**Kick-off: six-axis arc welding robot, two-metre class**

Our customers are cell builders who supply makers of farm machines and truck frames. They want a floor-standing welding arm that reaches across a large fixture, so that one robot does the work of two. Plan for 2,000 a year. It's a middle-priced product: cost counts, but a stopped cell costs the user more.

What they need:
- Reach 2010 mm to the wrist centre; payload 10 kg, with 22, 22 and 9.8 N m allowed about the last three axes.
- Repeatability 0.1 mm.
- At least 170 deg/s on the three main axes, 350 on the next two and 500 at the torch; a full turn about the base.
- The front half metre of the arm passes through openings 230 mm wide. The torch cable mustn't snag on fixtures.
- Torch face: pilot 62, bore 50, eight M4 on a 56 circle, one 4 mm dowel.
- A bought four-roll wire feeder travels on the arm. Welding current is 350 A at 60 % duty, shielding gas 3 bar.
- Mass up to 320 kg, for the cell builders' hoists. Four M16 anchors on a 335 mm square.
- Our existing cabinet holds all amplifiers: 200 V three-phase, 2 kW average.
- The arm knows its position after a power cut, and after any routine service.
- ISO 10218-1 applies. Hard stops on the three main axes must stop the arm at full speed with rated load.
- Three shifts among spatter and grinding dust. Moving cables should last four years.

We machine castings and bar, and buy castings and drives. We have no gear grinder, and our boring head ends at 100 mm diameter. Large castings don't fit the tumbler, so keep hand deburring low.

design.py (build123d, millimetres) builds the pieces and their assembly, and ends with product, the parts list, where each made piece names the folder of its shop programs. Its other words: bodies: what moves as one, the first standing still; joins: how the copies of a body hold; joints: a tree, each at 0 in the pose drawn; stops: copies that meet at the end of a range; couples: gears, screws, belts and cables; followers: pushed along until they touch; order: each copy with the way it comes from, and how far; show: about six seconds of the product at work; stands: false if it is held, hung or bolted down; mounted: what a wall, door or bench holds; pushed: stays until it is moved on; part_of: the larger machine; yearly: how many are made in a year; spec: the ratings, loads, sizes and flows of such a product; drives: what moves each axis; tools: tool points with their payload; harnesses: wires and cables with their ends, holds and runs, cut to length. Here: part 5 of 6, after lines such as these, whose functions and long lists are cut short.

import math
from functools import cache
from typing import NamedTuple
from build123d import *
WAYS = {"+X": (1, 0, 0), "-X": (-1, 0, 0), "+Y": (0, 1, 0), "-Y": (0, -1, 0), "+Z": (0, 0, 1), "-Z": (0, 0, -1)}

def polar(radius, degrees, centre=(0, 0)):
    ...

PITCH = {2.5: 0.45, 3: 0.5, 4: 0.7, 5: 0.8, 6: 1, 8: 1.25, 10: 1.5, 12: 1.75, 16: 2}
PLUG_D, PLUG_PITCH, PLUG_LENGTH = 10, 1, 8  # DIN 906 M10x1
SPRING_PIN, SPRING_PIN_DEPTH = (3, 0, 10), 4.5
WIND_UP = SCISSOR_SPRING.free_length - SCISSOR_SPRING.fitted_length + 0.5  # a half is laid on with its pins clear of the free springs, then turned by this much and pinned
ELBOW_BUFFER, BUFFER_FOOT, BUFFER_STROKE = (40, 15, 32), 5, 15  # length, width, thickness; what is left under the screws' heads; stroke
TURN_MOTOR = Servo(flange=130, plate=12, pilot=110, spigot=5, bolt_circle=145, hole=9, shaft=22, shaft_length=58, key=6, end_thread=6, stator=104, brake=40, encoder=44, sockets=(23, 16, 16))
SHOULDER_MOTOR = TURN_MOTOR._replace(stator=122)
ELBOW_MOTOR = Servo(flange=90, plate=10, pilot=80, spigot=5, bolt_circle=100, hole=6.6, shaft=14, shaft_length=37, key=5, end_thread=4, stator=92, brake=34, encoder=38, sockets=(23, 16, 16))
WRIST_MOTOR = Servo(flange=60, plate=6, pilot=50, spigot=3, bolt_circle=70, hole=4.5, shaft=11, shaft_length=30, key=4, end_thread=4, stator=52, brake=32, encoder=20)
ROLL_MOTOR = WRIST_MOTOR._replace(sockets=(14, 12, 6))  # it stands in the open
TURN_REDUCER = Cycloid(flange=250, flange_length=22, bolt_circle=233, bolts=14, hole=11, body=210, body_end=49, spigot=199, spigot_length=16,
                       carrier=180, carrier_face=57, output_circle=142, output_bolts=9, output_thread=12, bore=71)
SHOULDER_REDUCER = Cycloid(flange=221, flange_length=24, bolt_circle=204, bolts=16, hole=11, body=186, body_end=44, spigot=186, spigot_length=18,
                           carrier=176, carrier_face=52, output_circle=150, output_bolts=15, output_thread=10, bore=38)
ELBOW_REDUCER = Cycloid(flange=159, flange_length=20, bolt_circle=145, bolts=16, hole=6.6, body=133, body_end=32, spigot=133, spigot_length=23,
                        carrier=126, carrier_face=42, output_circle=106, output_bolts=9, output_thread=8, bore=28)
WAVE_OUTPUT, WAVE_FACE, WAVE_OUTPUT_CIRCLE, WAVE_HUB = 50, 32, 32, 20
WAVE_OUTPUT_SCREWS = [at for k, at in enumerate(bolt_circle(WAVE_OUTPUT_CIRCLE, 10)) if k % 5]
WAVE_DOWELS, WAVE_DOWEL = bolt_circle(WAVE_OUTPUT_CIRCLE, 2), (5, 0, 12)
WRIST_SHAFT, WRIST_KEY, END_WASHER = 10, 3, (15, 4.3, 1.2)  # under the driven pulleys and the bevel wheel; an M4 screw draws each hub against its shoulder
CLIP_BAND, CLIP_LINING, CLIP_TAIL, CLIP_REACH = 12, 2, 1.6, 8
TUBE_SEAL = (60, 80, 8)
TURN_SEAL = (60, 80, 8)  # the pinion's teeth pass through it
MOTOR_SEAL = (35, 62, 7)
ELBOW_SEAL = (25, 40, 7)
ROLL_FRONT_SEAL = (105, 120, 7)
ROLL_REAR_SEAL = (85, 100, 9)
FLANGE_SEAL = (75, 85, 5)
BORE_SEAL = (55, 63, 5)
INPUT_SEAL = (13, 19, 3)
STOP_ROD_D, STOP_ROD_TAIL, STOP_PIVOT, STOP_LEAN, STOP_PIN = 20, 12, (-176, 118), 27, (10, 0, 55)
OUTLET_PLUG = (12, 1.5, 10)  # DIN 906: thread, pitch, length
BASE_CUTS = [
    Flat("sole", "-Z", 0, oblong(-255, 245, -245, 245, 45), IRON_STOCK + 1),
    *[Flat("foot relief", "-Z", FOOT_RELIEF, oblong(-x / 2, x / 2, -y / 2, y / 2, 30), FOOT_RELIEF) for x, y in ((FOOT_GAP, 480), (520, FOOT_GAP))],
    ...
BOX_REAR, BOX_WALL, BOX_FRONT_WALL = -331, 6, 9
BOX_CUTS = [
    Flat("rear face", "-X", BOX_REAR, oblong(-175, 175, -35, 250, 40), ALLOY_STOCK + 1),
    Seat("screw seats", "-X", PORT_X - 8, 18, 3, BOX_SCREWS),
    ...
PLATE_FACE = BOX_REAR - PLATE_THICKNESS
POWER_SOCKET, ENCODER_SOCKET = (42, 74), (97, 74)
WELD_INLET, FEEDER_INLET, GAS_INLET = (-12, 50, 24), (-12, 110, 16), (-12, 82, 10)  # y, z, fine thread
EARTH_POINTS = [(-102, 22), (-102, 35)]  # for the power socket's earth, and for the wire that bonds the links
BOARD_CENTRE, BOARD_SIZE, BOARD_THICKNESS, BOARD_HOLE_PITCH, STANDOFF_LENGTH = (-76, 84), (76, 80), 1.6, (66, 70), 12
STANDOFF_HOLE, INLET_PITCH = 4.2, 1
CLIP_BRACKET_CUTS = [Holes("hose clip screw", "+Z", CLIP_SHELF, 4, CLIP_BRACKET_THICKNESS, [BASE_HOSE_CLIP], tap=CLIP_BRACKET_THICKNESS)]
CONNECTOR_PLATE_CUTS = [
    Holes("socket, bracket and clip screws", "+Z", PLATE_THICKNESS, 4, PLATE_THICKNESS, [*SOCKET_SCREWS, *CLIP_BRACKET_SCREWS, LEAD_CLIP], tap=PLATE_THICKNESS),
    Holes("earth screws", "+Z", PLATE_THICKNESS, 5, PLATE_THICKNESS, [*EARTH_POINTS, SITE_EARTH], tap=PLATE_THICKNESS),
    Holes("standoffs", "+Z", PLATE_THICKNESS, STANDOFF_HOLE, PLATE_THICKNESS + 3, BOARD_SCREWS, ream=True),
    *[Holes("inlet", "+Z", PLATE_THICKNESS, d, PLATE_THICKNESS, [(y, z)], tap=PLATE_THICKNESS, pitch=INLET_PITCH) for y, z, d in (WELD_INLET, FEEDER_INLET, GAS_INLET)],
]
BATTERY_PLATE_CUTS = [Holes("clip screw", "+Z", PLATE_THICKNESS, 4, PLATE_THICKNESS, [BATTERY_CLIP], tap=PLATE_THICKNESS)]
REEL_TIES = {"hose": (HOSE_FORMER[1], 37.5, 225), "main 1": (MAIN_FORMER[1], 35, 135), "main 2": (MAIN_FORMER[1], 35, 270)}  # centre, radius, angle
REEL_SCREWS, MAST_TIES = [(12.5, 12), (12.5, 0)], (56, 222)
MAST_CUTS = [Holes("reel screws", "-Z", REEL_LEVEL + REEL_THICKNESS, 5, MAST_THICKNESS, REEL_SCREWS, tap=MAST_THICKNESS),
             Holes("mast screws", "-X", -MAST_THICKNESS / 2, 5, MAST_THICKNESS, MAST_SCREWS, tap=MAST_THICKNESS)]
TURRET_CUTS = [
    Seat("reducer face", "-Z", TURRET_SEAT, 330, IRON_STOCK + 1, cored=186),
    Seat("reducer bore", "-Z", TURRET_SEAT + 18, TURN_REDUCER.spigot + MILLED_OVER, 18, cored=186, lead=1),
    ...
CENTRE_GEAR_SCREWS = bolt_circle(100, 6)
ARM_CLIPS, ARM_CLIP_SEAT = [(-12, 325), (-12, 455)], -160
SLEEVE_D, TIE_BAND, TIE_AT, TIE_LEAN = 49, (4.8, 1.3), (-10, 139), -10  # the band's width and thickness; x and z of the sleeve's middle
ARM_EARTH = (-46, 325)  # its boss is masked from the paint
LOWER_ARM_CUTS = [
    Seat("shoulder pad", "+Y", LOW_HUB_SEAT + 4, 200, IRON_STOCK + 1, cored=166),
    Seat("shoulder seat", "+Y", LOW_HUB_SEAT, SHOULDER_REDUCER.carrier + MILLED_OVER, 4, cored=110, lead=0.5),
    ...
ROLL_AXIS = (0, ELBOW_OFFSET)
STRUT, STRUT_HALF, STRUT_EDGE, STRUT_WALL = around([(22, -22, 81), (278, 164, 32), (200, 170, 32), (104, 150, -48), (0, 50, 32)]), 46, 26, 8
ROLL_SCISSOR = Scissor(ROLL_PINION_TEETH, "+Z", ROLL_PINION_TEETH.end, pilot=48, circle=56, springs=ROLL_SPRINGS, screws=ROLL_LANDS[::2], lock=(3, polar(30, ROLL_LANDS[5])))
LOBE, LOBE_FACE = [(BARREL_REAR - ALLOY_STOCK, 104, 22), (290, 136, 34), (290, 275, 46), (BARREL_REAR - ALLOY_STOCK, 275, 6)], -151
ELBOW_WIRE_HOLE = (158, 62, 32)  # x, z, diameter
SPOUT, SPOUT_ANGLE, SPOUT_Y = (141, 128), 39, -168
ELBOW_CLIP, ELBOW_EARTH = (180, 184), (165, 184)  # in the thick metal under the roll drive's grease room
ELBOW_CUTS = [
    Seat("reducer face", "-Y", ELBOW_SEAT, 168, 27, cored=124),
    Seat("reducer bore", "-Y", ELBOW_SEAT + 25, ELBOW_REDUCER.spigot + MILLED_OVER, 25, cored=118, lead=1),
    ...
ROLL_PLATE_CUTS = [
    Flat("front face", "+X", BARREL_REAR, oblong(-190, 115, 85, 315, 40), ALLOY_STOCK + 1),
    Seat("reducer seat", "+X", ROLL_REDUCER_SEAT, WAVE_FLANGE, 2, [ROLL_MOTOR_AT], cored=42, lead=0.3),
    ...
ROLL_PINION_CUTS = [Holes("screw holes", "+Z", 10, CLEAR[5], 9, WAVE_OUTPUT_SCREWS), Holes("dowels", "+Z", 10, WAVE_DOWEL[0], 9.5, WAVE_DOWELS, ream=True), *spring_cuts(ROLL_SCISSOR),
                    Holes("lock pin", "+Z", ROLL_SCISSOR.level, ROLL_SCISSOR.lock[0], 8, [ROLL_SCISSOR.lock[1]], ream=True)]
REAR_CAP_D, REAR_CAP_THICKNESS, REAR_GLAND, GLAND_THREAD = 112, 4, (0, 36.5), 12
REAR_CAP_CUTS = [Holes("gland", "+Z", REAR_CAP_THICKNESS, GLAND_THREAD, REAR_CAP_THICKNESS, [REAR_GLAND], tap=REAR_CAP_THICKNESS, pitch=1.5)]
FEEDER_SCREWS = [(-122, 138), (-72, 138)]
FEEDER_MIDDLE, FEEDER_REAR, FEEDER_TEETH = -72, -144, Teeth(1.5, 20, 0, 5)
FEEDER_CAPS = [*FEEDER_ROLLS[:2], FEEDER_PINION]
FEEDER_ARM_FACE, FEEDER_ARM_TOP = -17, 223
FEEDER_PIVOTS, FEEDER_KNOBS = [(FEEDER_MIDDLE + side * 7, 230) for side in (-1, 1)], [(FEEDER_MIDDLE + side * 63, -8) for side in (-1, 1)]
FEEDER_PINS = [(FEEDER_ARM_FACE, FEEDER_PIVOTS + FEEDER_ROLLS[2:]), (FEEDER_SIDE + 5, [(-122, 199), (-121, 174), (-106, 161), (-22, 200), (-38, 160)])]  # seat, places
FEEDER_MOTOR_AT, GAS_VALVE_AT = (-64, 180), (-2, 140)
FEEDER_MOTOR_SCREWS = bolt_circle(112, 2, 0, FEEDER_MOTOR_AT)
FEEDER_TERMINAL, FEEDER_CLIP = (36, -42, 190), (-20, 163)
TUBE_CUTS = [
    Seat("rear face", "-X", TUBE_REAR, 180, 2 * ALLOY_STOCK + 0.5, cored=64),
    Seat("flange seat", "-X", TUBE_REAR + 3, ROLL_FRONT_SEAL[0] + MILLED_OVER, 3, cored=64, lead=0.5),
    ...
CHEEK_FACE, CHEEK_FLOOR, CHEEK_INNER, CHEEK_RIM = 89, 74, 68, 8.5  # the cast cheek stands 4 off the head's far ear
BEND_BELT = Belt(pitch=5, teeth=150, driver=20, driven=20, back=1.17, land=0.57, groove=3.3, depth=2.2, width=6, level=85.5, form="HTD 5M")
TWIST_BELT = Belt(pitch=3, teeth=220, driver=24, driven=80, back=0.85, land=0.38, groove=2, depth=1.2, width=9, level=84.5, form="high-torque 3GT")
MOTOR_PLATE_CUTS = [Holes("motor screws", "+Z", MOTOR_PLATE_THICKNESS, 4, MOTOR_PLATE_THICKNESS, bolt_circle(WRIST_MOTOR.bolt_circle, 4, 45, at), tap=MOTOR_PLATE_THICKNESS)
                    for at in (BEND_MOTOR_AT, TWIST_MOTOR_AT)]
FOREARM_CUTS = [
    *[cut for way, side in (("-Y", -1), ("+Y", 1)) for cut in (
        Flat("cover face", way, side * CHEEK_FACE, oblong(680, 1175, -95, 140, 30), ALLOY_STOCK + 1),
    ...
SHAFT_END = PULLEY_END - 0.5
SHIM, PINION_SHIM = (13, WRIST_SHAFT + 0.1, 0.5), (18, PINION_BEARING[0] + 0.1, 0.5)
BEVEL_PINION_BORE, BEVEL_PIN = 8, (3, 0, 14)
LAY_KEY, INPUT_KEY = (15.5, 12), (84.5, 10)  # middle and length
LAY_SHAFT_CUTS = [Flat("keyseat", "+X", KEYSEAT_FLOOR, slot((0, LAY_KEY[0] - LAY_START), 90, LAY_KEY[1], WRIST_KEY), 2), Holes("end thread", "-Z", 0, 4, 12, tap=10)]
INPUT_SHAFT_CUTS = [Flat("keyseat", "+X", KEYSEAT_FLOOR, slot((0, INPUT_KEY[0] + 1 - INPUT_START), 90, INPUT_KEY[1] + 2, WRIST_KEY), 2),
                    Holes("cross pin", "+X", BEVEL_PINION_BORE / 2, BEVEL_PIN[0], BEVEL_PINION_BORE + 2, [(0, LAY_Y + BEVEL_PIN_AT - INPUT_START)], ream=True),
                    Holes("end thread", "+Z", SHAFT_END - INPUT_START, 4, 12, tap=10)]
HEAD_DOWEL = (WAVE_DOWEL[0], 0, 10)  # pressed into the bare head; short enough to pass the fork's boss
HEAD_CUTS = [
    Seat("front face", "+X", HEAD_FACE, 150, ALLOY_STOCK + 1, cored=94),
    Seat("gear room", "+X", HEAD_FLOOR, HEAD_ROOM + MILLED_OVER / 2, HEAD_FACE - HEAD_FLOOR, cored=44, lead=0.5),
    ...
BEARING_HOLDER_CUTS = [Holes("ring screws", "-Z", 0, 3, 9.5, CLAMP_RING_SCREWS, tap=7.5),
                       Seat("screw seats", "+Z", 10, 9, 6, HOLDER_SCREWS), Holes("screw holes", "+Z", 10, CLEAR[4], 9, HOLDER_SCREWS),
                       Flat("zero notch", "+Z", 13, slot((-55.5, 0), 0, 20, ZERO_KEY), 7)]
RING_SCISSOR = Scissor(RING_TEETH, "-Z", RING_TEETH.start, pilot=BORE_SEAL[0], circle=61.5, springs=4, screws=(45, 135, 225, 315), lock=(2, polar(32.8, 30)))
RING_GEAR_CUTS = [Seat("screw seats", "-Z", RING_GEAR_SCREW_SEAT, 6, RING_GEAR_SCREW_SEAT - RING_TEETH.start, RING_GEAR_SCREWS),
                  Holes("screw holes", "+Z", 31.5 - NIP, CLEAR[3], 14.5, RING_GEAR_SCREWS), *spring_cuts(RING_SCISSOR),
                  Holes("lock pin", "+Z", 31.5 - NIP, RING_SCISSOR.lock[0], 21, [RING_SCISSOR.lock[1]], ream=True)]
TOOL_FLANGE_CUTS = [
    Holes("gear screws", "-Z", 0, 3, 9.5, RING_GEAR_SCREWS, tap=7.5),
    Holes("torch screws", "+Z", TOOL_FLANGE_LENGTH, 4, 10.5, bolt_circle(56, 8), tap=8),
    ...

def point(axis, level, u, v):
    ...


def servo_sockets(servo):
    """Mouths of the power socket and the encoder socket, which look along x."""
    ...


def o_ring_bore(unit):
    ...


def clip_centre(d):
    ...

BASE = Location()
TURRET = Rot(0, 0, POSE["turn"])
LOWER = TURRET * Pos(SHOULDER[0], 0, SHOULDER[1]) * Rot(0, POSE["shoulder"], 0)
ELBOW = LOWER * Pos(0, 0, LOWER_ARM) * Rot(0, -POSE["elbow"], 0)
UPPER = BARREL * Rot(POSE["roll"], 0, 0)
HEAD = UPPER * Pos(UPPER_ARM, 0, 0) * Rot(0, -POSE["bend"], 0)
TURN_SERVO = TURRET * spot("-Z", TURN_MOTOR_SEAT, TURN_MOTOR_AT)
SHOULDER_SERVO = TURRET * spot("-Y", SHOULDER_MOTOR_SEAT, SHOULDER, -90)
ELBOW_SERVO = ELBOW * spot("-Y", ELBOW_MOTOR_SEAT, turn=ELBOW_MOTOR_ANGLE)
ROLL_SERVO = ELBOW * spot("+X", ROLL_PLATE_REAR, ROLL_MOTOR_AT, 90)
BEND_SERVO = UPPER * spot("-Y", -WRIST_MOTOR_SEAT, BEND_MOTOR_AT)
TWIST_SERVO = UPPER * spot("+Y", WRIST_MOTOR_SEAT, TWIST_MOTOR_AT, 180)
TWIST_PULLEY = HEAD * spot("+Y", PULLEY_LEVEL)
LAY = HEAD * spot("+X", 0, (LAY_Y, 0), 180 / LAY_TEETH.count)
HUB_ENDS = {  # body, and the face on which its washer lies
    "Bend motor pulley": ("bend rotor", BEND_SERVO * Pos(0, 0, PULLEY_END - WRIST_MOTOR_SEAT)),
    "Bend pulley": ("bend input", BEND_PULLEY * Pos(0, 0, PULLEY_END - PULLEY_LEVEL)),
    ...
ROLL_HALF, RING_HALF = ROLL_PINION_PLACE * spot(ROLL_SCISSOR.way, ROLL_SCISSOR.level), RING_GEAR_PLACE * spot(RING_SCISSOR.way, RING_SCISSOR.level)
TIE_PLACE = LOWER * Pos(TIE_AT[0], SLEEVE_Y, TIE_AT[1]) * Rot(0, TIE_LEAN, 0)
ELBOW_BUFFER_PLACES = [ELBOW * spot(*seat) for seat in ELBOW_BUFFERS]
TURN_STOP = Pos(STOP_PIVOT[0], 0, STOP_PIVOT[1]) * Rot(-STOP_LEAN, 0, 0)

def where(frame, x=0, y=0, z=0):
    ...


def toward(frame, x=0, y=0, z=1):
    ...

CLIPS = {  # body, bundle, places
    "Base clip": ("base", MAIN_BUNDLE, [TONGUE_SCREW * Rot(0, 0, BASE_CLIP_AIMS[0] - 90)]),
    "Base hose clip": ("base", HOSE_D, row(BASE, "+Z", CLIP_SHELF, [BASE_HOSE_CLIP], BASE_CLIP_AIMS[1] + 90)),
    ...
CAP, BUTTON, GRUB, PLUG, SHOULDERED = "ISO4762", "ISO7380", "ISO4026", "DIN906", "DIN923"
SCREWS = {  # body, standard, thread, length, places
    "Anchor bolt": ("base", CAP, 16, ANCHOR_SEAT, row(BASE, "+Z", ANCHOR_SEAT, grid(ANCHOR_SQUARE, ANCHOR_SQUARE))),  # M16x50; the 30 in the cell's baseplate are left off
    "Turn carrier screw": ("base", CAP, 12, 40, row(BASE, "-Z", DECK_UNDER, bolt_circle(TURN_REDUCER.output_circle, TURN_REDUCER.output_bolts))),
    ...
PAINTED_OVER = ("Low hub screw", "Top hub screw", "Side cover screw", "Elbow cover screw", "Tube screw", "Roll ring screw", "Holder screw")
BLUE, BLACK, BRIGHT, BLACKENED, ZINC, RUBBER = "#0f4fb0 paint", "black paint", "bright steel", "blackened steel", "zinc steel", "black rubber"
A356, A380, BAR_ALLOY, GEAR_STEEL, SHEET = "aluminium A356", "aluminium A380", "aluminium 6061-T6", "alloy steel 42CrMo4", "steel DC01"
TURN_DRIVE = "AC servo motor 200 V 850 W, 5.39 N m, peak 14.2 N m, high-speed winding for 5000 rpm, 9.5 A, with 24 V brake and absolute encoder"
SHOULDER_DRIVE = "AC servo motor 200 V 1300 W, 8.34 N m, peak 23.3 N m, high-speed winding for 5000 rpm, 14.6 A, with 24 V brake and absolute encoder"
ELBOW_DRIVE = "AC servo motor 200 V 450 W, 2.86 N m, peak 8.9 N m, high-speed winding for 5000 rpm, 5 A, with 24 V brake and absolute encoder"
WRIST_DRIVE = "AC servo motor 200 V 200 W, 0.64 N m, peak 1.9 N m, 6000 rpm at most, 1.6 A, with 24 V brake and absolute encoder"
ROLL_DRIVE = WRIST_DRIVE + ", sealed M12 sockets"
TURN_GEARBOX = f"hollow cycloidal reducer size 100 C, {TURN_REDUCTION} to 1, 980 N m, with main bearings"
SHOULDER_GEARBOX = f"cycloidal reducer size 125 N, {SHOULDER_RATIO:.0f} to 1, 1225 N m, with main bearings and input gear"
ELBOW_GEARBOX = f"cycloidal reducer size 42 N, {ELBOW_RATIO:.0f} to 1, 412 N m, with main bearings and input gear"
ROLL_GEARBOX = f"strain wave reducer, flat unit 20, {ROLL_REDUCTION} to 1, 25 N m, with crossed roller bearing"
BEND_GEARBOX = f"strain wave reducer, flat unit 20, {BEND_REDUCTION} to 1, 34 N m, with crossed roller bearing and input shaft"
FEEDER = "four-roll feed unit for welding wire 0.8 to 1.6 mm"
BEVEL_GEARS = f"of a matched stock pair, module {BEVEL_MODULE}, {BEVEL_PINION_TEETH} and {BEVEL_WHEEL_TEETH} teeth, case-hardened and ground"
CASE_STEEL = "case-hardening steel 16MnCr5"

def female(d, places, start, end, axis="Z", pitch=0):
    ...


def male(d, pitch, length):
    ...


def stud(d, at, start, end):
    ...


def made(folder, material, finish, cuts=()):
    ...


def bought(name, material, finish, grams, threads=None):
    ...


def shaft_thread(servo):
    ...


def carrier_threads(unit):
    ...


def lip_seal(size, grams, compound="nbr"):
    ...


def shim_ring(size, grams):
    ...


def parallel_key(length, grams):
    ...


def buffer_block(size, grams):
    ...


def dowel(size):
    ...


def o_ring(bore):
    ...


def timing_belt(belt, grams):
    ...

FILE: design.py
def screw_entry(name, standard, d, length):
    if standard == PLUG and d == OUTLET_PLUG[0]:
        return bought("taper screw plug DIN906 M12x1.5, steel, hexagon socket 6", "mild steel S235", ZINC, 7, male(*OUTLET_PLUG))
    if standard == PLUG:
        return bought("taper screw plug DIN906 M10x1, steel, hexagon socket 5", "mild steel S235", ZINC, 3.9, male(d, PLUG_PITCH, length))
    if standard == SHOULDERED:
        return bought("slotted shoulder screw DIN923 M2.5x2.5", "steel", BLACKENED, 0.6, male(d, PITCH[d], length))
    if name == "Anchor bolt":
        return bought("socket-head anchor screw M16, class 12.9", "steel", BLACKENED, 76, male(d, PITCH[d], length)) | {"hosted": True}
    return {"bought": f"{standard} M{d}x{length}", "finish": BLUE if name in PAINTED_OVER else BLACKENED}


WAVE_THREADS = female(5, WAVE_OUTPUT_SCREWS, WAVE_FACE, WAVE_FACE - 10)
FEEDER_THREADS = [*female(8, FEEDER_SCREWS, -20, -2, "Y"), *female(5, [FEEDER_CLIP], -20, -8, "Y"), *female(6, FEEDER_MOTOR_SCREWS, 24, 10, "Y"),
                  *female(6, FEEDER_KNOBS, FEEDER_ARM_TOP, FEEDER_ARM_TOP - 12), *female(16, [ROLL_AXIS], 18, 4, "X", INLET_PITCH), *female(10, [GAS_VALVE_AT], -138, -128, "X", INLET_PITCH),
                  *female(10, [ROLL_AXIS], FEEDER_REAR, FEEDER_REAR + 8, "X", INLET_PITCH), *[t for seat, places in FEEDER_PINS for t in female(5, places, seat, seat + 7, "Y")]]
PIECES = {  # body, copies, what it is
    "Base": ("base", 1, made("base", "cast iron", BLUE, BASE_CUTS)),
    "Base cover": ("base", 1, made("base_cover", SHEET, ZINC)),
    "Rating plate": ("base", 1, made("rating_plate", "aluminium 5052-H32", "aluminium")),
    "Stop rod": ("turn stop", 1, made("stop_rod", "steel C45", BLACKENED)),
    "Stop pin": ("base", 1, dowel(STOP_PIN)),
    "Cable tube": ("base", 1, made("cable_tube", "steel C45", BLACKENED)),
    "Tube O-ring": ("base", 1, o_ring(TUBE_SEAL[0])),
    "Connector box": ("base", 1, made("connector_box", A356, BLUE, BOX_CUTS)),
    "Connector plate": ("base", 1, made("connector_plate", "mild steel S235", BLUE, CONNECTOR_PLATE_CUTS)),
    "Clip bracket": ("base", 1, made("clip_bracket", SHEET, ZINC, CLIP_BRACKET_CUTS)),
    "Battery plate": ("base", 1, made("battery_plate", "mild steel S235", BLUE, BATTERY_PLATE_CUTS)),
    "Battery gasket": ("base", 1, made("battery_gasket", "rubber NBR", RUBBER)),
    "Power socket": ("base", 1, bought("heavy-duty bulkhead connector 10 B, modular, 400 V, 8 pins of 16 A and 36 of 10 A, with lever", "aluminium", "grey paint", 190)),
    "Encoder socket": ("base", 1, bought("heavy-duty bulkhead connector 10 B, 42 pins, coded for signals, with lever", "aluminium", "grey paint", 190)),
    "Welding inlet": ("base", 1, bought("insulated welding panel socket 350 A, with four clamps for 16 mm2", "PA6-GF30", "black plastic", 120, male(WELD_INLET[2], INLET_PITCH, 12))),
    "Feeder inlet": ("base", 1, bought("circular panel socket, 4 pins, 60 V 6 A", "brass", "nickel", 30, male(FEEDER_INLET[2], INLET_PITCH, 12))),
    "Gas inlet": ("base", 1, bought("bulkhead push-in fitting for 6 mm hose", "brass", "nickel", 15, male(GAS_INLET[2], INLET_PITCH, 12))),
    "Earth washer": ("base", 1, {"bought": "ISO7089 M5"}),
    "Standoff": ("base", 4, {"bought": f"STANDOFF M3x{STANDOFF_LENGTH}"}),
    "Encoder board": ("base", 1, made("encoder_board", "FR4", "green plastic")),
    "Battery": ("base", 1, bought("lithium thionyl chloride primary battery 3.6 V 2 Ah, size AA, with leads", "steel", "purple plastic", 18)),
    "Turn reducer carrier": ("base", 1, bought(TURN_GEARBOX, "steel", BRIGHT, 10400, carrier_threads(TURN_REDUCER))),
    "Turn reducer case": ("turret", 1, bought(TURN_GEARBOX, "steel", BLACKENED, 6500)),
    "Turn reducer input": ("centre gear", 1, bought(TURN_GEARBOX, "steel", BRIGHT, 880, female(5, CENTRE_GEAR_SCREWS, -26, -14.1))),
    "Turn O-ring": ("turret", 1, o_ring(o_ring_bore(TURN_REDUCER))),
    "Centre gear": ("centre gear", 1, made("centre_gear", GEAR_STEEL, BRIGHT)),
    "Centre bearing outer ring": ("turret", 1, bought("deep groove ball bearing 6816, open", "bearing steel", BRIGHT, 85)),
    "Centre bearing inner ring": ("centre gear", 1, bought("deep groove ball bearing 6816, open", "bearing steel", BRIGHT, 70)),
    "Tube seal": ("turret", 1, lip_seal(TUBE_SEAL, 39)),
    "Turret": ("turret", 1, made("turret", "ductile iron", BLUE, TURRET_CUTS)),
    "Turret cover": ("turret", 1, made("turret_cover", SHEET, BLUE)),
    "Mast foot": ("turret", 1, made("mast_foot", "mild steel S235", ZINC)),
    "Cable mast": ("turret", 1, made("cable_mast", "mild steel S235", ZINC, MAST_CUTS)),
    "Cable reel": ("turret", 1, made("cable_reel", "acetal (POM)", "black plastic")),
    "Turn stator": ("turret", 1, bought(TURN_DRIVE, "steel", BLACK, 4700)),
    "Turn rotor": ("turn rotor", 1, bought(TURN_DRIVE, "steel", BRIGHT, 1900, shaft_thread(TURN_MOTOR))),
    "Turn brake": ("turret", 1, bought(TURN_DRIVE, "steel", BLACK, 1500)),
    "Turn encoder": ("turret", 1, bought(TURN_DRIVE, "PBT-GF30", "black plastic", 300)),
    "Turn pinion": ("turn rotor", 1, made("turn_pinion", GEAR_STEEL, BRIGHT)),
    "Turn pinion washer": ("turn rotor", 1, bought("shaft end washer 28 x 6.6 x 3", "steel", BLACKENED, 14)),
    "Turn motor seal": ("turret", 1, lip_seal(TURN_SEAL, 42, "fkm")),
    "Shoulder reducer case": ("turret", 1, bought(SHOULDER_GEARBOX, "steel", BLACKENED, 3700)),
    "Shoulder reducer carrier": ("lower arm", 1, bought(SHOULDER_GEARBOX, "steel", BRIGHT, 9800, carrier_threads(SHOULDER_REDUCER))),
    "Shoulder input gear": ("shoulder rotor", 1, bought(SHOULDER_GEARBOX, "steel", BRIGHT, 380)),
    "Shoulder O-ring": ("turret", 1, o_ring(o_ring_bore(SHOULDER_REDUCER))),
    "Shoulder stator": ("turret", 1, bought(SHOULDER_DRIVE, "steel", BLACK, 5900)),
    "Shoulder rotor": ("shoulder rotor", 1, bought(SHOULDER_DRIVE, "steel", BRIGHT, 2500, shaft_thread(SHOULDER_MOTOR))),
    "Shoulder brake": ("turret", 1, bought(SHOULDER_DRIVE, "steel", BLACK, 1500)),
    "Shoulder encoder": ("turret", 1, bought(SHOULDER_DRIVE, "PBT-GF30", "black plastic", 300)),
    "Shoulder motor seal": ("turret", 1, lip_seal(MOTOR_SEAL, 32)),
    "Lower arm": ("lower arm", 1, made("lower_arm", "ductile iron", BLUE, LOWER_ARM_CUTS)),
    "Hose clamp": ("lower arm", 2, made("hose_clamp", SHEET, ZINC)),
    "Shoulder buffer": ("lower arm", 1, made("shoulder_buffer", "TPU", RUBBER)),
    "Buffer bush": ("lower arm", 1, made("buffer_bush", "steel C45", BLACKENED)),
    "Tie mount": ("lower arm", 1, bought("screw-on saddle for cable ties to 5 wide, M4", "PA6", "black plastic", 2)),
    "Hose tie": ("lower arm", 1, bought(f"two-loop cable tie 370 x {TIE_BAND[0]}, heat-stabilised", "PA6", "black plastic", 2) | {"flexible": True}),
    "Elbow buffer": ("elbow", 2, buffer_block(ELBOW_BUFFER, 19)),
    "Elbow reducer case": ("elbow", 1, bought(ELBOW_GEARBOX, "steel", BLACKENED, 1800)),
    "Elbow reducer carrier": ("lower arm", 1, bought(ELBOW_GEARBOX, "steel", BRIGHT, 4350, carrier_threads(ELBOW_REDUCER))),
    "Elbow input gear": ("elbow rotor", 1, bought(ELBOW_GEARBOX, "steel", BRIGHT, 170)),
    "Elbow O-ring": ("elbow", 1, o_ring(o_ring_bore(ELBOW_REDUCER))),
    "Elbow housing": ("elbow", 1, made("elbow_housing", A356, BLUE, ELBOW_CUTS)),
    "Elbow cover": ("elbow", 1, made("elbow_cover", A356, BLUE)),
    "Elbow stator": ("elbow", 1, bought(ELBOW_DRIVE, "steel", BLACK, 2600)),
    "Elbow rotor": ("elbow rotor", 1, bought(ELBOW_DRIVE, "steel", BRIGHT, 900, shaft_thread(ELBOW_MOTOR))),
    "Elbow brake": ("elbow", 1, bought(ELBOW_DRIVE, "steel", BLACK, 800)),
    "Elbow encoder": ("elbow", 1, bought(ELBOW_DRIVE, "PBT-GF30", "black plastic", 200)),
    "Elbow motor seal": ("elbow", 1, lip_seal(ELBOW_SEAL, 12)),
    "Grommet": ("elbow", 1, bought("rubber grommet for a 32 hole, bore 6.5", "rubber", RUBBER, 12)),
    "Roll bearing outer ring": ("elbow", 1, bought("slim crossed roller bearing 100 x 116 x 8, 13.9 kN", "bearing steel", BRIGHT, 85)),
    "Roll bearing inner ring": ("upper arm", 1, bought("slim crossed roller bearing 100 x 116 x 8, 13.9 kN", "bearing steel", BRIGHT, 75)),
    "Roll tail bearing outer ring": ("elbow", 1, bought("deep groove ball bearing 6821, open, clearance C3", "bearing steel", BRIGHT, 180)),
    "Roll tail bearing inner ring": ("upper arm", 1, bought("deep groove ball bearing 6821, open, clearance C3", "bearing steel", BRIGHT, 150)),
    "Roll ring": ("elbow", 1, made("roll_ring", BAR_ALLOY, BLUE)),
    "Roll front seal": ("elbow", 1, lip_seal(ROLL_FRONT_SEAL, 42)),
    "Roll gear": ("upper arm", 1, made("roll_gear", GEAR_STEEL, BRIGHT)),
    "Roll flange": ("upper arm", 1, made("roll_flange", GEAR_STEEL, BLACKENED)),
    "Roll rear seal": ("upper arm", 1, lip_seal(ROLL_REAR_SEAL, 60)),
    "Roll plate": ("elbow", 1, made("roll_plate", A356, BLUE, ROLL_PLATE_CUTS)),
    "Roll plate dowel": ("elbow", 2, {"bought": "ISO2338 4x16"}),
    "Roll circular spline": ("elbow", 1, bought(ROLL_GEARBOX, "steel", BLACKENED, 500)),
    "Roll flexspline": ("roll pinion", 1, bought(ROLL_GEARBOX, "steel", BRIGHT, 210, WAVE_THREADS)),
    "Roll wave generator": ("roll rotor", 1, bought(ROLL_GEARBOX, "steel", BRIGHT, 90)),
    "Roll pinion dowel": ("roll pinion", 2, dowel(WAVE_DOWEL)),
    "Roll pinion": ("roll pinion", 1, made("roll_pinion", GEAR_STEEL, BRIGHT, ROLL_PINION_CUTS)),
    "Roll scissor": ("roll pinion", 1, made("roll_scissor", GEAR_STEEL, BRIGHT)),
    "Roll scissor spring": ("roll pinion", ROLL_SCISSOR.springs, made("scissor_spring", "spring steel", BRIGHT)),
    "Roll scissor pin": ("roll pinion", 2 * ROLL_SCISSOR.springs, dowel(SPRING_PIN)),
    "Roll stator": ("elbow", 1, bought(ROLL_DRIVE, "steel", BLACK, 750)),
    "Roll rotor": ("roll rotor", 1, bought(ROLL_DRIVE, "steel", BRIGHT, 230)),
    "Roll brake": ("elbow", 1, bought(ROLL_DRIVE, "steel", BLACK, 380)),
    "Roll encoder": ("elbow", 1, bought(ROLL_DRIVE, "PBT-GF30", "black plastic", 60)),
    "Roll sleeve": ("elbow", 1, made("roll_sleeve", "steel C45", BLUE)),
    "Lead guard": ("elbow", 1, made("lead_guard", "PA6", "black plastic")),
    "Rear cap": ("elbow", 1, made("rear_cap", "aluminium 5052-H32", BLUE, REAR_CAP_CUTS)),
    "Gland": ("elbow", 1, bought("cable gland M12x1.5 for 4 to 8 mm", "PA6", "black plastic", 4, male(GLAND_THREAD, 1.5, 6))),
    "Feeder bracket": ("elbow", 1, made("feeder_bracket", "mild steel S235", ZINC)),
    "Feeder insulator": ("elbow", 1, made("feeder_insulator", "acetal (POM)", "white plastic")),
    "Feeder bush": ("elbow", 2, bought("insulating shoulder bush for M8, phenolic", "bakelite", "brown plastic", 1)),
    "Feeder washer": ("elbow", 2, {"bought": "ISO7089 M8"}),
    "Feeder body": ("elbow", 1, bought(FEEDER, "aluminium", "aluminium", 1300, FEEDER_THREADS)),
    "Feeder rolls": ("elbow", 1, bought(FEEDER, "steel", BRIGHT, 420, female(6, FEEDER_CAPS, -8, 1, "Y"))),
    "Feeder cap": ("elbow", 3, bought(FEEDER, "brass", "brass", 13, male(6, PITCH[6], 8))),
    "Feeder pin": ("elbow", sum(len(places) for _, places in FEEDER_PINS), bought(FEEDER, "steel", BLACKENED, 3, male(5, PITCH[5], 6))),
    "Feeder guide": ("elbow", 1, bought(FEEDER, "brass", "brass", 27)),
    "Feeder coupler": ("elbow", 1, bought(FEEDER, "steel", BLACKENED, 28, male(10, INLET_PITCH, 8))),
    "Feeder knob": ("elbow", 2, bought("wire feeder pressure knob M6", "PA6", "dark grey plastic", 20, male(6, 1, 10))),
    "Feeder motor": ("elbow", 1, bought("flat DC gear motor for wire feeders, 24 V 80 W", "steel", BLACK, 1900)),
    "Feeder block": ("elbow", 1, bought("torch connector block 350 A, with four clamps for 16 mm2", "copper", "copper", 600, stud(16, ROLL_AXIS, 18, 6))),
    "Gas valve": ("elbow", 1, bought("solenoid gas valve 24 V 7 W", "PA6", "dark grey plastic", 120, stud(10, GAS_VALVE_AT, -138, -130))),
    "Arm tube": ("upper arm", 1, made("arm_tube", A356, BLUE, TUBE_CUTS)),
    "Tube dowel": ("upper arm", 2, {"bought": "ISO2338 5x14"}),
    "Liner": ("upper arm", 1, made("liner", "PA6", "black plastic")),
    "Forearm": ("upper arm", 1, made("forearm", A356, BLUE, FOREARM_CUTS)),
    "Left cover": ("upper arm", 1, made("left_cover", A380, BLUE)),
    "Right cover": ("upper arm", 1, made("right_cover", A380, BLUE)),
    "Motor plate": ("upper arm", 2, made("motor_plate", "mild steel S235", ZINC, MOTOR_PLATE_CUTS)),
    "Motor spacer": ("upper arm", 2, made("motor_spacer", BAR_ALLOY, "aluminium")),
    "Bend stator": ("upper arm", 1, bought(WRIST_DRIVE, "steel", BLACK, 750)),
    "Bend rotor": ("bend rotor", 1, bought(WRIST_DRIVE, "steel", BRIGHT, 230, shaft_thread(WRIST_MOTOR))),
    "Bend brake": ("upper arm", 1, bought(WRIST_DRIVE, "steel", BLACK, 380)),
    "Bend encoder": ("upper arm", 1, bought(WRIST_DRIVE, "PBT-GF30", "black plastic", 60)),
    "Bend motor pulley": ("bend rotor", 1, made("bend_motor_pulley", BAR_ALLOY, "aluminium")),
    "Bend pulley": ("bend input", 1, made("bend_pulley", BAR_ALLOY, "aluminium")),
    "Bend belt": ("upper arm", 1, timing_belt(BEND_BELT, 16)),
    "Bend circular spline": ("upper arm", 1, bought(BEND_GEARBOX, "steel", BLACKENED, 500)),
    "Bend flexspline": ("head", 1, bought(BEND_GEARBOX, "steel", BRIGHT, 210, WAVE_THREADS)),
    "Bend wave generator": ("bend input", 1, bought(BEND_GEARBOX, "steel", BRIGHT, 100, female(4, [(0, 0)], CHEEK_FLOOR - SHAFT_END, CHEEK_FLOOR - SHAFT_END + 12))),
    "Twist stator": ("upper arm", 1, bought(WRIST_DRIVE, "steel", BLACK, 750)),
    "Twist rotor": ("twist rotor", 1, bought(WRIST_DRIVE, "steel", BRIGHT, 230, shaft_thread(WRIST_MOTOR))),
    "Twist brake": ("upper arm", 1, bought(WRIST_DRIVE, "steel", BLACK, 380)),
    "Twist encoder": ("upper arm", 1, bought(WRIST_DRIVE, "PBT-GF30", "black plastic", 60)),
    "Twist motor pulley": ("twist rotor", 1, made("twist_motor_pulley", BAR_ALLOY, "aluminium")),
    "Twist pulley": ("twist input", 1, made("twist_pulley", BAR_ALLOY, "aluminium")),
    "Twist belt": ("upper arm", 1, timing_belt(TWIST_BELT, 15)),
    "Twist sleeve": ("upper arm", 1, made("twist_sleeve", "steel C45", BLACKENED)),
    "Pinion bearing outer ring": ("upper arm", 1, bought("deep groove ball bearing 6902-2RS, sealed", "bearing steel", BRIGHT, 10)),
    "Pinion bearing inner ring": ("twist input", 1, bought("deep groove ball bearing 6902-2RS, sealed", "bearing steel", BRIGHT, 6)),
    "Input bearing outer ring": ("upper arm", 1, bought("deep groove ball bearing 6900-2RS, sealed", "bearing steel", BRIGHT, 6)),
    "Input bearing inner ring": ("twist input", 1, bought("deep groove ball bearing 6900-2RS, sealed", "bearing steel", BRIGHT, 4)),
    "Input shaft": ("twist input", 1, made("input_shaft", GEAR_STEEL, BRIGHT, INPUT_SHAFT_CUTS)),
    "Bevel pin": ("twist input", 1, dowel(BEVEL_PIN)),
    "Pinion shim": ("twist input", 1, shim_ring(PINION_SHIM, 0.3)),
    "Input seal": ("upper arm", 1, bought("rotary shaft seal {} x {} x {}, type G, nbr".format(*INPUT_SEAL), "rubber", RUBBER, 1)),
    "Input shim": ("twist input", 1, shim_ring(SHIM, 0.2)),
    "Input key": ("twist input", 1, parallel_key(INPUT_KEY[1], 0.7)),
    "Bevel pinion": ("twist input", 1, bought(f"bevel pinion, bore {BEVEL_PINION_BORE} H7 with pin hole, {BEVEL_GEARS}", CASE_STEEL, BRIGHT, 14)),
    "Head dowel": ("head", 2, dowel(HEAD_DOWEL)),
    "Head washer": ("head", 1, made("head_washer", SHEET, ZINC)),
    "Wrist head": ("head", 1, made("wrist_head", A356, BLUE, HEAD_CUTS)),
    "Head bearing outer ring": ("head", 1, bought("deep groove ball bearing 6808, sealed", "bearing steel", BRIGHT, 19)),
    "Head bearing inner ring": ("upper arm", 1, bought("deep groove ball bearing 6808, sealed", "bearing steel", BRIGHT, 14)),
    "Head cap": ("head", 1, bought("sealing end cap 42 x 7, nbr", "rubber", RUBBER, 10)),
    "Keeper washer": ("head", 2, bought("thick washer DIN 7349, 3.2 x 9 x 1", "steel", BLACKENED, 0.4)),
    "Bore seal": ("head", 1, lip_seal(BORE_SEAL, 7)),
    "Grease nipple": ("head", 1, bought("grease nipple DIN 71412 A M6", "steel", BLACKENED, 3, male(6, 1, 5.5))),
    "Bevel wheel": ("lay shaft", 1, bought(f"bevel wheel, bore {WRIST_SHAFT} H7 with keyway, {BEVEL_GEARS}", CASE_STEEL, BRIGHT, 33)),
    "Lay shaft": ("lay shaft", 1, made("lay_shaft", CASE_STEEL, BRIGHT, LAY_SHAFT_CUTS)),
    "Lay key": ("lay shaft", 1, parallel_key(LAY_KEY[1], 0.8)),
    "Lay shim": ("lay shaft", 1, shim_ring(SHIM, 0.2)),
    "Lay bearing outer ring": ("head", 1, {"bought": "BEARING 6900"}),
    "Lay bearing inner ring": ("lay shaft", 1, {"bought": "BEARING 6900"}),
    "Lay needle bearing": ("head", 1, bought("drawn cup needle bearing HK1212, 12 x 18 x 12", "bearing steel", BRIGHT, 9)),
    "Lay collar": ("head", 1, made("lay_collar", "steel C45", BRIGHT)),
    "Bearing holder": ("head", 1, made("bearing_holder", BAR_ALLOY, BLUE, BEARING_HOLDER_CUTS)),
    "Clamp ring": ("head", 1, made("clamp_ring", "aluminium 7075-T6", "aluminium")),
    "Flange bearing outer ring": ("head", 1, bought("slim crossed roller bearing 70 x 86 x 8, 9.8 kN", "bearing steel", BRIGHT, 55)),
    "Flange bearing inner ring": ("flange", 1, bought("slim crossed roller bearing 70 x 86 x 8, 9.8 kN", "bearing steel", BRIGHT, 48)),
    "Flange seal": ("head", 1, lip_seal(FLANGE_SEAL, 14)),
    "Ring gear": ("flange", 1, made("ring_gear", GEAR_STEEL, BRIGHT, RING_GEAR_CUTS)),
    "Ring scissor": ("flange", 1, made("ring_scissor", GEAR_STEEL, BRIGHT)),
    "Ring scissor spring": ("flange", RING_SCISSOR.springs, made("scissor_spring", "spring steel", BRIGHT)),
    "Ring scissor pin": ("flange", 2 * RING_SCISSOR.springs, dowel(SPRING_PIN)),
    "Tool flange": ("flange", 1, made("tool_flange", GEAR_STEEL, "nickel", TOOL_FLANGE_CUTS)),
    **{f"{hub} washer": (body, 1, bought("wide washer 4.3 x 15 x 1.2", "steel", ZINC, 1.5)) for hub, (body, _) in HUB_ENDS.items()},
    **{name: (body, len(places), bought(f"P-clip {d:g} mm, band {CLIP_BAND} wide, rubber-lined steel", "steel", ZINC, round(0.6 * d))) for name, (body, d, places) in CLIPS.items()},
    **{name: (body, len(places), screw_entry(name, *size)) for name, (body, *size, places) in SCREWS.items()},
}


def copies(*names):
    return [copy for name in names for copy in ([f"{name}-{k + 1}" for k in range(PIECES[name][1])] if name in PIECES else [name])]


# ---------------------------------------------------------------- order of assembly
def put(names, frame=None, way=None, travel=80):
    step = {"put": copies(*([names] if isinstance(names, str) else names))}
    return [step | ({"from": toward(frame, *WAYS[way]), "travel": travel} if way else {})]


def fasten(*names):
    """Each screw comes in along its own axis."""
    steps = []
    for name in names:
        ways = {}
        for copy, place in zip(copies(name), SCREWS[name][4]):
            ways.setdefault(tuple(toward(place)), []).append(copy)
        steps += [{"put": group, "from": way, "travel": SCREWS[name][3] + 5} for way, group in ways.items()]
    return steps


def fasten_under(name, frame):
    """These come in from the side, under an overhang, and then go along their axis."""
    steps = []
    for copy, place in zip(copies(name), SCREWS[name][4]):
        side = toward(frame, 0, (frame.inverse() * place).position.Y, 0)
        steps.append({"put": [copy], "path": [[SCREWS[name][3] * 1.1 * v for v in toward(place)], [200 * v for v in side]]})
    return steps


def clip_on(*names):
    return [{"put": [copy], "from": toward(place), "travel": 20} for name in names for copy, place in zip(copies(name), CLIPS[name][2])]


def buffers(name, places):
    return [*[step for copy, place in zip(copies(name), places) for step in put([copy], place, "+Z", 20)], *fasten(f"{name} screw")]


def aside(name, *steps):
    return [{"group": name, "steps": [step for some in steps for step in some]}]


def stretch(name):
    return [{"put": copies(name), "in_place": "threaded"}]  # an O-ring is stretched on, a belt looped over its pulleys


def motor(axis):
    return [f"{axis} {part}" for part in ("stator", "rotor", "brake", "encoder")]


def rings(bearing):
    return [f"{bearing} bearing {ring} ring" for ring in ("outer", "inner")]


def wave_unit(axis):
    return [f"{axis} {part}" for part in ("circular spline", "flexspline", "wave generator")]


def coaxial_drive(axis, frame):
    """A cycloidal reducer goes in from the near side, and its motor with the input gear from the far side."""
    return [*put(f"{axis} motor seal", frame, "+Y"),
            *aside(f"{axis} reducer", put([f"{axis} reducer case", f"{axis} reducer carrier"]), stretch(f"{axis} O-ring")), *put(f"@{axis} reducer", frame, "-Y"), *fasten(f"{axis} case screw"),
            *aside(f"{axis} motor", put(motor(axis)), put(f"{axis} input gear", frame, "-Y"), fasten(f"{axis} gear screw")), *put(f"@{axis} motor", frame, "+Y", 140), *fasten(f"{axis} motor screw")]


def draw_up(hub, way):
    """A keyed pulley, with the washer and the screw in the end of its shaft."""
    return [*put(hub, UPPER, way), *put(f"{hub} washer", UPPER, way), *fasten(f"{hub} screw")]


def belt_drive(axis, copy, way, *more):
    """A wrist motor goes in on its plate, whose slots then take up the belt."""
    return [*aside(f"{axis} motor", put(motor(axis)), put(f"Motor spacer-{copy}", UPPER, way), put(f"Motor plate-{copy}", UPPER, way), fasten(f"{axis} motor screw"),
                   draw_up(f"{axis} motor pulley", way), *more),
            *put(f"@{axis} motor", UPPER, way, 150), *stretch(f"{axis} belt"), *fasten(f"{axis} plate screw")]


def through_ear(name, back):
    """It comes in through the head's far ear, and then goes forward by back."""
    return [{"put": copies(name), "path": [[back * v for v in toward(HEAD, -1, 0, 0)], [60 * v for v in toward(HEAD, 0, 1, 0)]]}]


def pins_of(half):
    """The pins of the gear, and those of its sprung half."""
    pins = copies(f"{half} pin")
    return pins[:len(pins) // 2], pins[len(pins) // 2:]


def sprung(half, frame, sizes):
    """The half comes down beside the free springs and is turned against them; a fitter's pin through its lock hole then keeps the teeth in line."""
    fixed, moving = pins_of(half)
    winding = {"turn": {"at": where(frame), "axis": toward(frame), "angle": round(math.degrees(2 * WIND_UP / sizes.circle), 1)}}
    return [*put(fixed, frame, "+Z", 30), *put(f"{half} spring", frame, "+Z", 30), *aside(half, put(half), put(moving, frame, "-Z", 30)),
            put(f"@{half}", frame, "+Z", 30)[0] | winding, *fasten(f"{half} screw")]


HOSE_CLIP_STEPS = list(zip(clip_on("Hose clip"), fasten("Hose clip screw")))  # the one on the upright, the one on the cover
ORDER = [
    *put("Base"), *put("Stop rod", TURN_STOP, "+Z", 120), *put("Stop pin", BASE, "-X"),
    *aside("Turn reducer", put(["Turn reducer case", "Turn reducer carrier", "Turn reducer input"]), stretch("Turn O-ring"), put("Centre gear", BASE, "+Z"), fasten("Centre gear screw"),
           put(rings("Centre"), BASE, "+Z")),
    *aside("turret", put("Turret"), put("Tube seal", BASE, "-Z"), put("@Turn reducer", BASE, "-Z"), fasten("Turn case screw")),
    *put("@turret", BASE, "+Z", 120), *fasten("Turn carrier screw"),
    *aside("cable tube", put("Cable tube"), stretch("Tube O-ring")),
    *put("@cable tube", BASE, "-Z", 220), *fasten("Cable tube screw", "Base grease plug"),
    {"put": copies("Mast foot"), "path": [where(TURRET, 0, -30, 20), where(TURRET, 0, 0, 80), where(TURRET, 0, -220, 0)]}, *fasten("Mast foot screw"),
    *put("Cable mast", BASE, "-Z", 270), {"put": copies("Mast screw"), "path": [where(TURRET, -80, 0, 0), where(TURRET, 0, -60, 100), where(TURRET, 0, -200, 0)]},
    *put("Turn motor seal", BASE, "+Z"), *aside("Turn motor", put(motor("Turn")), put("Turn pinion", BASE, "-Z"), put("Turn pinion washer", BASE, "-Z"), fasten("Turn pinion screw")),
    *put("@Turn motor", BASE, "+Z", 130), *fasten("Turn motor screw", "Turret grease plug"),
    *coaxial_drive("Shoulder", TURRET),
    *aside("shoulder buffer", put("Buffer bush"), put("Shoulder buffer", LOWER, "-Y", 50)),
    *aside("lower arm", put("Lower arm"), put("@shoulder buffer", LOWER, "+Y"), fasten("Shoulder buffer screw")), *put("@lower arm", LOWER, "-Y"), *fasten("Low hub screw", "Arm grease plug"),
    *put("Tie mount", LOWER, "-Y"), *fasten("Tie mount screw"),
    *aside("elbow", put("Elbow housing"), coaxial_drive("Elbow", ELBOW), fasten("Elbow grease plug"), put("Grommet", ELBOW, "+Y", 30), buffers("Elbow buffer", ELBOW_BUFFER_PLACES)),
    *put("@elbow", ELBOW, "+Y"), *fasten("Top hub screw"),
    *put(rings("Roll"), ELBOW, "+X"), *put("Roll ring", ELBOW, "+X"), *fasten("Roll ring screw"), *put("Roll front seal", ELBOW, "+X"),

    *aside("roll gear", put("Roll gear"), put(rings("Roll tail"), ELBOW, "+X", 110)), *put("@roll gear", ELBOW, "-X", 170), *put("Roll flange", ELBOW, "+X"),
    *aside("upper arm", put("Arm tube"), put("Tube dowel", UPPER, "+X"), put("Forearm", UPPER, "+X"), fasten_under("Tube screw", UPPER)),
    *put("@upper arm", UPPER, "+X"), *fasten("Roll screw"), *put("Roll rear seal", ELBOW, "-X"), *put("Roll plate dowel", ELBOW, "-X", 30),
    *aside("roll drive", put("Roll plate"), put(wave_unit("Roll"), ELBOW, "+X"), fasten("Roll reducer screw"), put("Roll pinion dowel", ELBOW, "+X", 30), put("Roll pinion", ELBOW, "+X"),
           fasten("Roll pinion screw"), sprung("Roll scissor", ROLL_HALF, ROLL_SCISSOR), put(motor("Roll"), ELBOW, "-X"), fasten("Roll motor screw")),
    # each lock pin is drawn once its gear is in mesh, and a plug shuts its way
    *put("@roll drive", ELBOW, "-X"), *fasten("Roll plate screw"), *fasten_under("Roll lock plug", ELBOW), *put("Roll sleeve", ELBOW, "-X", 100), *put("Lead guard", ELBOW, "-X", 250),
    *put("Rear cap", ELBOW, "-X"), *fasten("Rear cap screw"),
    *aside("output", put("Bearing holder"), put(rings("Flange"), HEAD, "-X"), put("Clamp ring", HEAD, "-X"), fasten("Clamp ring screw"), put("Flange seal", HEAD, "+X"),
           put("Tool flange", HEAD, "+X"), put("Ring gear", HEAD, "-X"), fasten("Ring gear screw"), sprung("Ring scissor", RING_HALF, RING_SCISSOR)),
    *aside("lay collar", put("Lay collar"), put("Lay needle bearing", HEAD, "+X", 30)),
    *aside("lay shaft", put("Lay shaft"), put("@lay collar", HEAD, "-X"), put(rings("Lay"), HEAD, "-X"), put("Lay shim", HEAD, "-X"), put("Lay key", LAY, "+X", 20)),
    *aside("head", put("Wrist head"), put("Head dowel", HEAD, "-Y", 30), through_ear("Bevel wheel", 6), put("@lay shaft", HEAD, "+X"), put("Keeper washer", HEAD, "+X"), fasten("Keeper screw"),
           through_ear("Bevel wheel washer", 4), fasten("Bevel wheel screw", "Ear plug"), put("Bore seal", HEAD, "+X"), put("@output", HEAD, "+X"), fasten("Holder screw", "Flange lock plug", "Head grease plug"),
           put("Grease nipple", HEAD, "+Z"), put(rings("Head"), HEAD, "+Y")),
    *put("@head", UPPER, "+X", 140), *put(wave_unit("Bend"), UPPER, "-Y"),
    *put("Head washer", HEAD, "+Y", 20), *fasten("Bend case screw"),
    {"put": copies("Head screw"), "path": [[38 * v for v in toward(HEAD, 0, 1, 0)], [150 * v for v in toward(HEAD, -1, 0, 0)]]}, *put("Head cap", HEAD, "-Y", 20),
    *aside("bevel pinion", put("Input shaft"), put("Bevel pinion", UPPER, "-Y"), put("Bevel pin", TWIST_PULLEY, "+X", 30), put("Pinion shim", UPPER, "+Y")),
    *aside("twist input", put("Twist sleeve"), put(rings("Pinion"), UPPER, "-Y"), put("@bevel pinion", UPPER, "-Y"), put("Input seal", UPPER, "+Y"),
           put(rings("Input"), UPPER, "+Y"), put("Input shim", UPPER, "+Y"), put("Input key", TWIST_PULLEY, "+X", 40), draw_up("Twist pulley", "+Y")),
    *put("@twist input", UPPER, "+Y"), *fasten("Twist sleeve screw"),
    *draw_up("Bend pulley", "-Y"), *belt_drive("Bend", 1, "-Y"),
    # the wrist harness is clipped and earthed to the twist motor's plate on the bench; its bare end is drawn back through the arm before the liner goes in
    *belt_drive("Twist", 2, "+Y", clip_on("Wrist clip"), fasten("Wrist clip screw", "Wrist earth screw")),
    *put("Gland", ELBOW, "-X"), *put("Liner", ELBOW, "-X", 640),
    *put("Feeder bracket", ELBOW, "+Z"), *fasten("Feeder bracket screw"),
    *aside("feeder", put([f"Feeder {part}" for part in ("body", "rolls", "cap", "pin", "guide", "coupler")]), put("Feeder knob", ELBOW, "+Z"), put("Feeder block", ELBOW, "+X"), put("Gas valve", ELBOW, "-X"),
           put("Feeder motor", ELBOW, "+Y"), fasten("Feeder motor screw")),
    *put("Feeder insulator", ELBOW, "+Z"), *put("Feeder bush", ELBOW, "-Y", 20), *put("@feeder", ELBOW, "+Z"), *put("Feeder washer", ELBOW, "-Y", 20), *fasten("Feeder screw"),
    *put("Connector box", BASE, "-X"), *fasten("Box screw"),
    # the harnesses are laid here, and their clips close round them afterwards
    *clip_on("Arm clip", "Elbow clip", "Feeder clip"), *fasten("Arm clip screw", "Elbow clip screw", "Arm earth screw", "Elbow earth screw"),
    *[{"put": [copy], "path": [[0, 0, 100], [250 * v for v in toward(TURRET, 0, side, 0)]]} for name, side in (("Turret clip", -1), ("Motor clip", 1)) for copy in copies(name, f"{name} screw")],
    *aside("connector plate", put("Connector plate"), put("Standoff", BASE, "-X"), put(["Power socket", "Encoder socket", "Welding inlet", "Feeder inlet", "Gas inlet"], BASE, "-X"),
           put("Earth washer", BASE, "-X"), fasten("Socket screw", "Earth screw", "Site earth screw"), put("Encoder board", BASE, "+X"), fasten("Board screw"),
           put("Clip bracket", BASE, "+X"), fasten("Clip bracket screw"), clip_on("Base clip", "Base hose clip", "Lead clip"), fasten("Base clip screw", "Lead clip screw")),
    *put("@connector plate", BASE, "-X", 110), *fasten("Connector plate screw"),
    # the harnesses are tied to the reel and coiled while it hangs under the base
    *aside("reel", put("Cable reel")), *put("@reel", BASE, "-Z"), *fasten("Reel screw"), *put("Base cover", BASE, "-Z"), *fasten("Base cover screw"),
    *aside("battery plate", put("Battery plate"), put("Battery gasket", BASE, "+X"), clip_on("Battery clip"), put("Battery", BASE, "+Z"), fasten("Battery clip screw")),
    *put("@battery plate", BASE, "-X"), *fasten("Battery plate screw"),
    *HOSE_CLIP_STEPS[0], *put("Turret cover", TURRET, "-X", 220), *fasten("Turret cover screw"), *HOSE_CLIP_STEPS[1],
    *put("Hose clamp", LOWER, "-Y"), *fasten("Hose clamp screw"), {"put": copies("Hose tie"), "in_place": "tied"},
    *put("Elbow cover", ELBOW, "-Y"), *fasten("Elbow cover screw"),
    *put("Right cover", UPPER, "-Y"), *put("Left cover", UPPER, "+Y"), *fasten("Side cover screw"), *put("Rating plate", BASE, "-Y"), *fasten_under("Anchor bolt", BASE),
]

# ---------------------------------------------------------------- wiring
# Supply rails, all from the control cabinet, whose two-channel stop circuit cuts the 200 V and lets the brakes fall:
#   200 V three-phase from six servo amplifiers (9.5, 14.6, 5 and three times 1.6 A) with earth: power socket (turn and shoulder on its 16 A pins), main harness, each motor's power plug
#   24 V, 2.4 A from six brake outputs: power socket, main harness, two pins of each power plug
#   24 V, 0.2 A: encoder socket, encoder board (fuse 0.5 A), which makes 5 V, 0.6 A for the six encoders; each has its own 0.5 A fuse (VENC1 to 6) before its 0.14 mm2 supply pair
#   3.6 V from the backup battery: encoder board (blocking diode, fuse 0.1 A), encoders
#   each encoder's data pair: screened cable, encoder board, encoder socket, its amplifier; the screens (FG) have a pin in every plug, and the board's screws earth them
#   a bonding wire runs from the connector plate to the lower arm, the elbow and the forearm; the turret is bonded through its two motors
#   the bend and twist motors are reached through the wrist harness, whose power and encoder plugs lie under the elbow cover
#   from the welding set: 350 A at 60 % duty (271 A without end) on 64 mm2, 24 V for the feeder's motor and gas valve, and the gas, in PTFE for the leads' heat: welding hose
#   the welding current goes on through the torch and returns by the work lead, which are no parts of the arm
ENCODER_NETS = ("VENC{}", "GND", "BAT+", "BAT-", "D{}+", "D{}-", "FG")
ENCODER_CORES = (("red 0.14 mm2", 0.1), ("black 0.14 mm2", 0.1), ("orange", 0), ("white", 0), ("blue", 0), ("yellow", 0), ("screen", 0))
ENCODER_CABLE = {"kind": "6x0.08 screened twisted-pair robot cable", "d": 3}
MOTOR_WIRES = {"Turn": ("1.5 mm2", 9.5, "AWG24", 0.5), "Shoulder": ("AWG12", 14.6, "AWG24", 0.5), "Elbow": ("AWG18", 5, "AWG24", 0.5),
               "Roll": ("AWG22", 1.6, "AWG22", 0.3), "Bend": ("AWG24", 1.6, "AWG24", 0.3), "Twist": ("AWG24", 1.6, "AWG24", 0.3)}  # size and amps, of motor and brake
SERVOS = {"Turn": (TURN_SERVO, TURN_MOTOR, "M23 6", "M12 8"), "Shoulder": (SHOULDER_SERVO, SHOULDER_MOTOR, "M23 6", "M12 8"), "Elbow": (ELBOW_SERVO, ELBOW_MOTOR, "M23 6", "M12 8"),
          "Roll": (ROLL_SERVO, ROLL_MOTOR, "M12 power 6", "M12 8"), "Bend": (BEND_SERVO, WRIST_MOTOR, "Micro-Fit 2x3", "Micro-Fit 2x4"),
          "Twist": (TWIST_SERVO, WRIST_MOTOR, "Micro-Fit 2x3", "Micro-Fit 2x4")}  # place, motor, its power and encoder plugs
PLUG_PINS = {"M23 6": (1, 2, 4, 3, 5, 6), "M12 power 6": (1, 2, 3, 6, 4, 5), "Micro-Fit 2x3": (1, 2, 3, 4, 5, 6)}  # of U, V, W, PE and the brake; PE is a round plug's leading contact
NUMBER = {axis: k + 1 for k, axis in enumerate(SERVOS)}
INLINE = ("Bend", "Twist")
INLINE_PLUGS = {"power": ("Mini-Fit 2x7", (196, LOBE_FACE - 6, 218)), "encoder": ("Micro-Fit 2x7", (196, LOBE_FACE - 5, 245))}
INLINE_EARTH_PIN = 13
BOND = "AWG16 PTFE green-yellow"
SLEEVE, HOSE, BRAID = f"grey sleeve {SLEEVE_D - 1}", "sleeve", "braid"


def end(copy, by, frame, at, out, **how):
    return {"on": copy, "by": by, "at": where(frame, *at), "out": toward(frame, *out)} | how


def motor_ends(*axes, pins=(0, 1, 0), **how):
    ends = {}
    for axis in axes:
        frame, servo, *plugs = SERVOS[axis]
        for use, piece, by, at in zip(("power", "encoder"), ("brake" if servo.sockets else "encoder", "encoder"), plugs, servo_sockets(servo)):
            ends[f"{axis} {use}"] = end(f"{axis} {piece}-1", by, frame, at, (1, 0, 0), row=toward(frame, *pins), keyed="by lead length and label", **how)
    return ends


def inline_ends(name, out, mate, **how):
    return {f"{name} {use}": end("Elbow housing-1", by, ELBOW, at, (out, 0, 0), row=toward(ELBOW), mates=f"{mate} {use}", **how) for use, (by, at) in INLINE_PLUGS.items()}


def earth_end(screw, frame, way, level, at, out, size=5):
    return end(screw, f"ring M{size}", frame, point(way, level, *at), out, row=toward(frame, *WAYS[way]))


def socket_pins(axis):
    n = NUMBER[axis] - 1
    return [f"power.{pin}" for pin in (*range(4 * n + 1, 4 * n + 5), 25 + 2 * n, 26 + 2 * n)]


def inline_pins(axis, name):
    return [f"{name} power.{6 * INLINE.index(axis) + k + 1}" for k in range(6)]


def motor_pins(axis):
    return [f"{axis} power.{pin}" for pin in PLUG_PINS[SERVOS[axis][2]]]


def power_wires(axis, sources, targets):
    size, amps, brake_size, brake = MOTOR_WIRES[axis]
    cores = [("U", size, "red", amps), ("V", size, "white", amps), ("W", size, "black", amps), ("PE", size, "green-yellow", 0),
             ("BRAKE+", brake_size, "yellow", brake), ("BRAKE-", brake_size, "blue", brake)]
    return [[f"{axis} {net}", source, target, f"{gauge} PTFE flex 600 V {colour}", load] for source, target, (net, gauge, colour, load) in zip(sources, targets, cores)]


def encoder_cable(axis, source, target):
    """An inline plug takes the cables of both wrist motors, one after the other."""
    before, after = (len(ENCODER_NETS) * INLINE.index(axis) if name in ("main encoder", "wrist encoder") else 0 for name in (source, target))
    cores = [[net.format(NUMBER[axis]), str(before + k + 1), str(after + k + 1), *core] for k, (net, core) in enumerate(zip(ENCODER_NETS, ENCODER_CORES))]
    return ENCODER_CABLE | {"from": source, "to": target, "cores": cores}


def clipped(name, copy=1):
    _, d, places = CLIPS[name]
    return {"by": f"{name}-{copy}", "after": f"{name}-{copy}", "at": where(places[copy - 1], *clip_centre(d)), "along": toward(places[copy - 1], 0, 1, 0)}


def sleeved(*via, cover=HOSE):
    return {"via": list(via), "cover": cover}


def hold(frame, at, along, **how):
    return {"at": where(frame, *at), "along": toward(frame, *along)} | how


def lead(frame, *points):
    return [where(frame, *p) for p in points]


def coil(start, stop, inner, outer, z):
    """Points of a flat coil round the turret's axis, from one angle and radius to another."""
    count = round(abs(stop - start) / 45)
    return lead(BASE, *[(*polar(inner + (outer - inner) * k / count, start + (stop - start) * k / count), z) for k in range(count + 1)])


def on_reel(name, z):
    centre, radius, angle = REEL_TIES[name]
    return hold(TURRET, (*polar(radius, angle, centre), z), (*polar(1, angle + 90), 0), tie="Cable reel-1", after="Cable reel-1")


def on_mast(x, y, lean):
    """The ties below and above the tube."""
    return {"mast 1": hold(TURRET, (x, y, MAST_TIES[0]), (0, lean, 1), tie="Cable mast-1"), "mast 2": hold(TURRET, (x, max(y, 0), MAST_TIES[1]), (0, 0, 1), tie="Cable mast-1")}


def in_tie(x, y):
    return hold(TIE_PLACE, (x, y, 0), (0, 0, 1), by="Hose tie-1", after="Hose tie-1")


def before_clip(name, back):
    _, d, (place,) = CLIPS[name]
    x, _, z = clip_centre(d)
    return hold(place, (x, back, z), (0, 1, 0))


def board_end(number):
    return {"board": "Encoder board-1", "ref": f"J{number}", "keyed": "by lead length and label"}


def panel_end(socket, at, by="heavy-duty", **how):
    return end("Connector plate-1", by, BASE, (PLATE_FACE + 12, *at[:2]), (1, 0, 0), drawn=f"{socket}-1", **how)


MAIN_HARNESS = {
    "name": "Main", "after": "Box screw-4",
    "ends": {"power": panel_end("Power socket", POWER_SOCKET, amps=16, mm2=4, fitted_in_place=True),
             **{name: earth_end(f"Earth screw-{k + 1}", BASE, "+X", BOX_REAR, EARTH_POINTS[k], (0, 1, 0)) for k, name in enumerate(("earth", "bond"))},
             "arm earth": earth_end("Arm earth screw-1", LOWER, "+Y", ARM_CLIP_SEAT, ARM_EARTH, (0, 0, 1)),  # twin crimp
             "elbow earth": earth_end("Elbow earth screw-1", ELBOW, "-Y", LOBE_FACE, ELBOW_EARTH, (0.6, 0, 0.8)),  # twin crimp
             **{f"board {n}": board_end(n + 1) for n in NUMBER.values()},
             **motor_ends("Turn", "Shoulder"), **motor_ends("Roll", pins=(0, 0, 1), exit=toward(ELBOW, 0, -1, 0)), **motor_ends("Elbow", fitted_in_place=True), **inline_ends("wrist", 1, "Wrist.main")},
    "holds": {"box": before_clip("Base clip", -18), "board": hold(BASE, (-278, -40, 76), (0.4, 1, -0.4)), "base": clipped("Base clip"),
              "reel": on_reel("main 2", 17.2), "window": on_reel("main 1", 17.2), **on_mast(-9.8, 3, 0),
              "turret 1": clipped("Turret clip"), "turret 2": clipped("Turret clip", 2), "motors": clipped("Motor clip"),
              "sleeve 1": hold(TURRET, (0, -142.5, 238), (1, 0, 0.3)), "tie": in_tie(0, 0), "sleeve 2": hold(LOWER, (-27, -152, 280.5), (0, 0, 1)),
              "arm 1": clipped("Arm clip"), "arm bond": hold(LOWER, (-27.5, -152, 400), (0, 0, 1)), "arm 2": clipped("Arm clip", 2),
              "sleeve 3": hold(LOWER, (-27, -152, 499.5), (0, 0, 1)), "sleeve 4": hold(ELBOW, (140, SPOUT_Y, 127), (1, 0, 0.8)),
              "elbow": clipped("Elbow clip"), "grommet": hold(ELBOW, (ELBOW_WIRE_HOLE[0], STRUT_HALF - 3, ELBOW_WIRE_HOLE[1]), (0, 1, 0), by="Grommet-1"),
              "roll": hold(ELBOW, (128, -166, 250), (-1, 0, 0.4))},
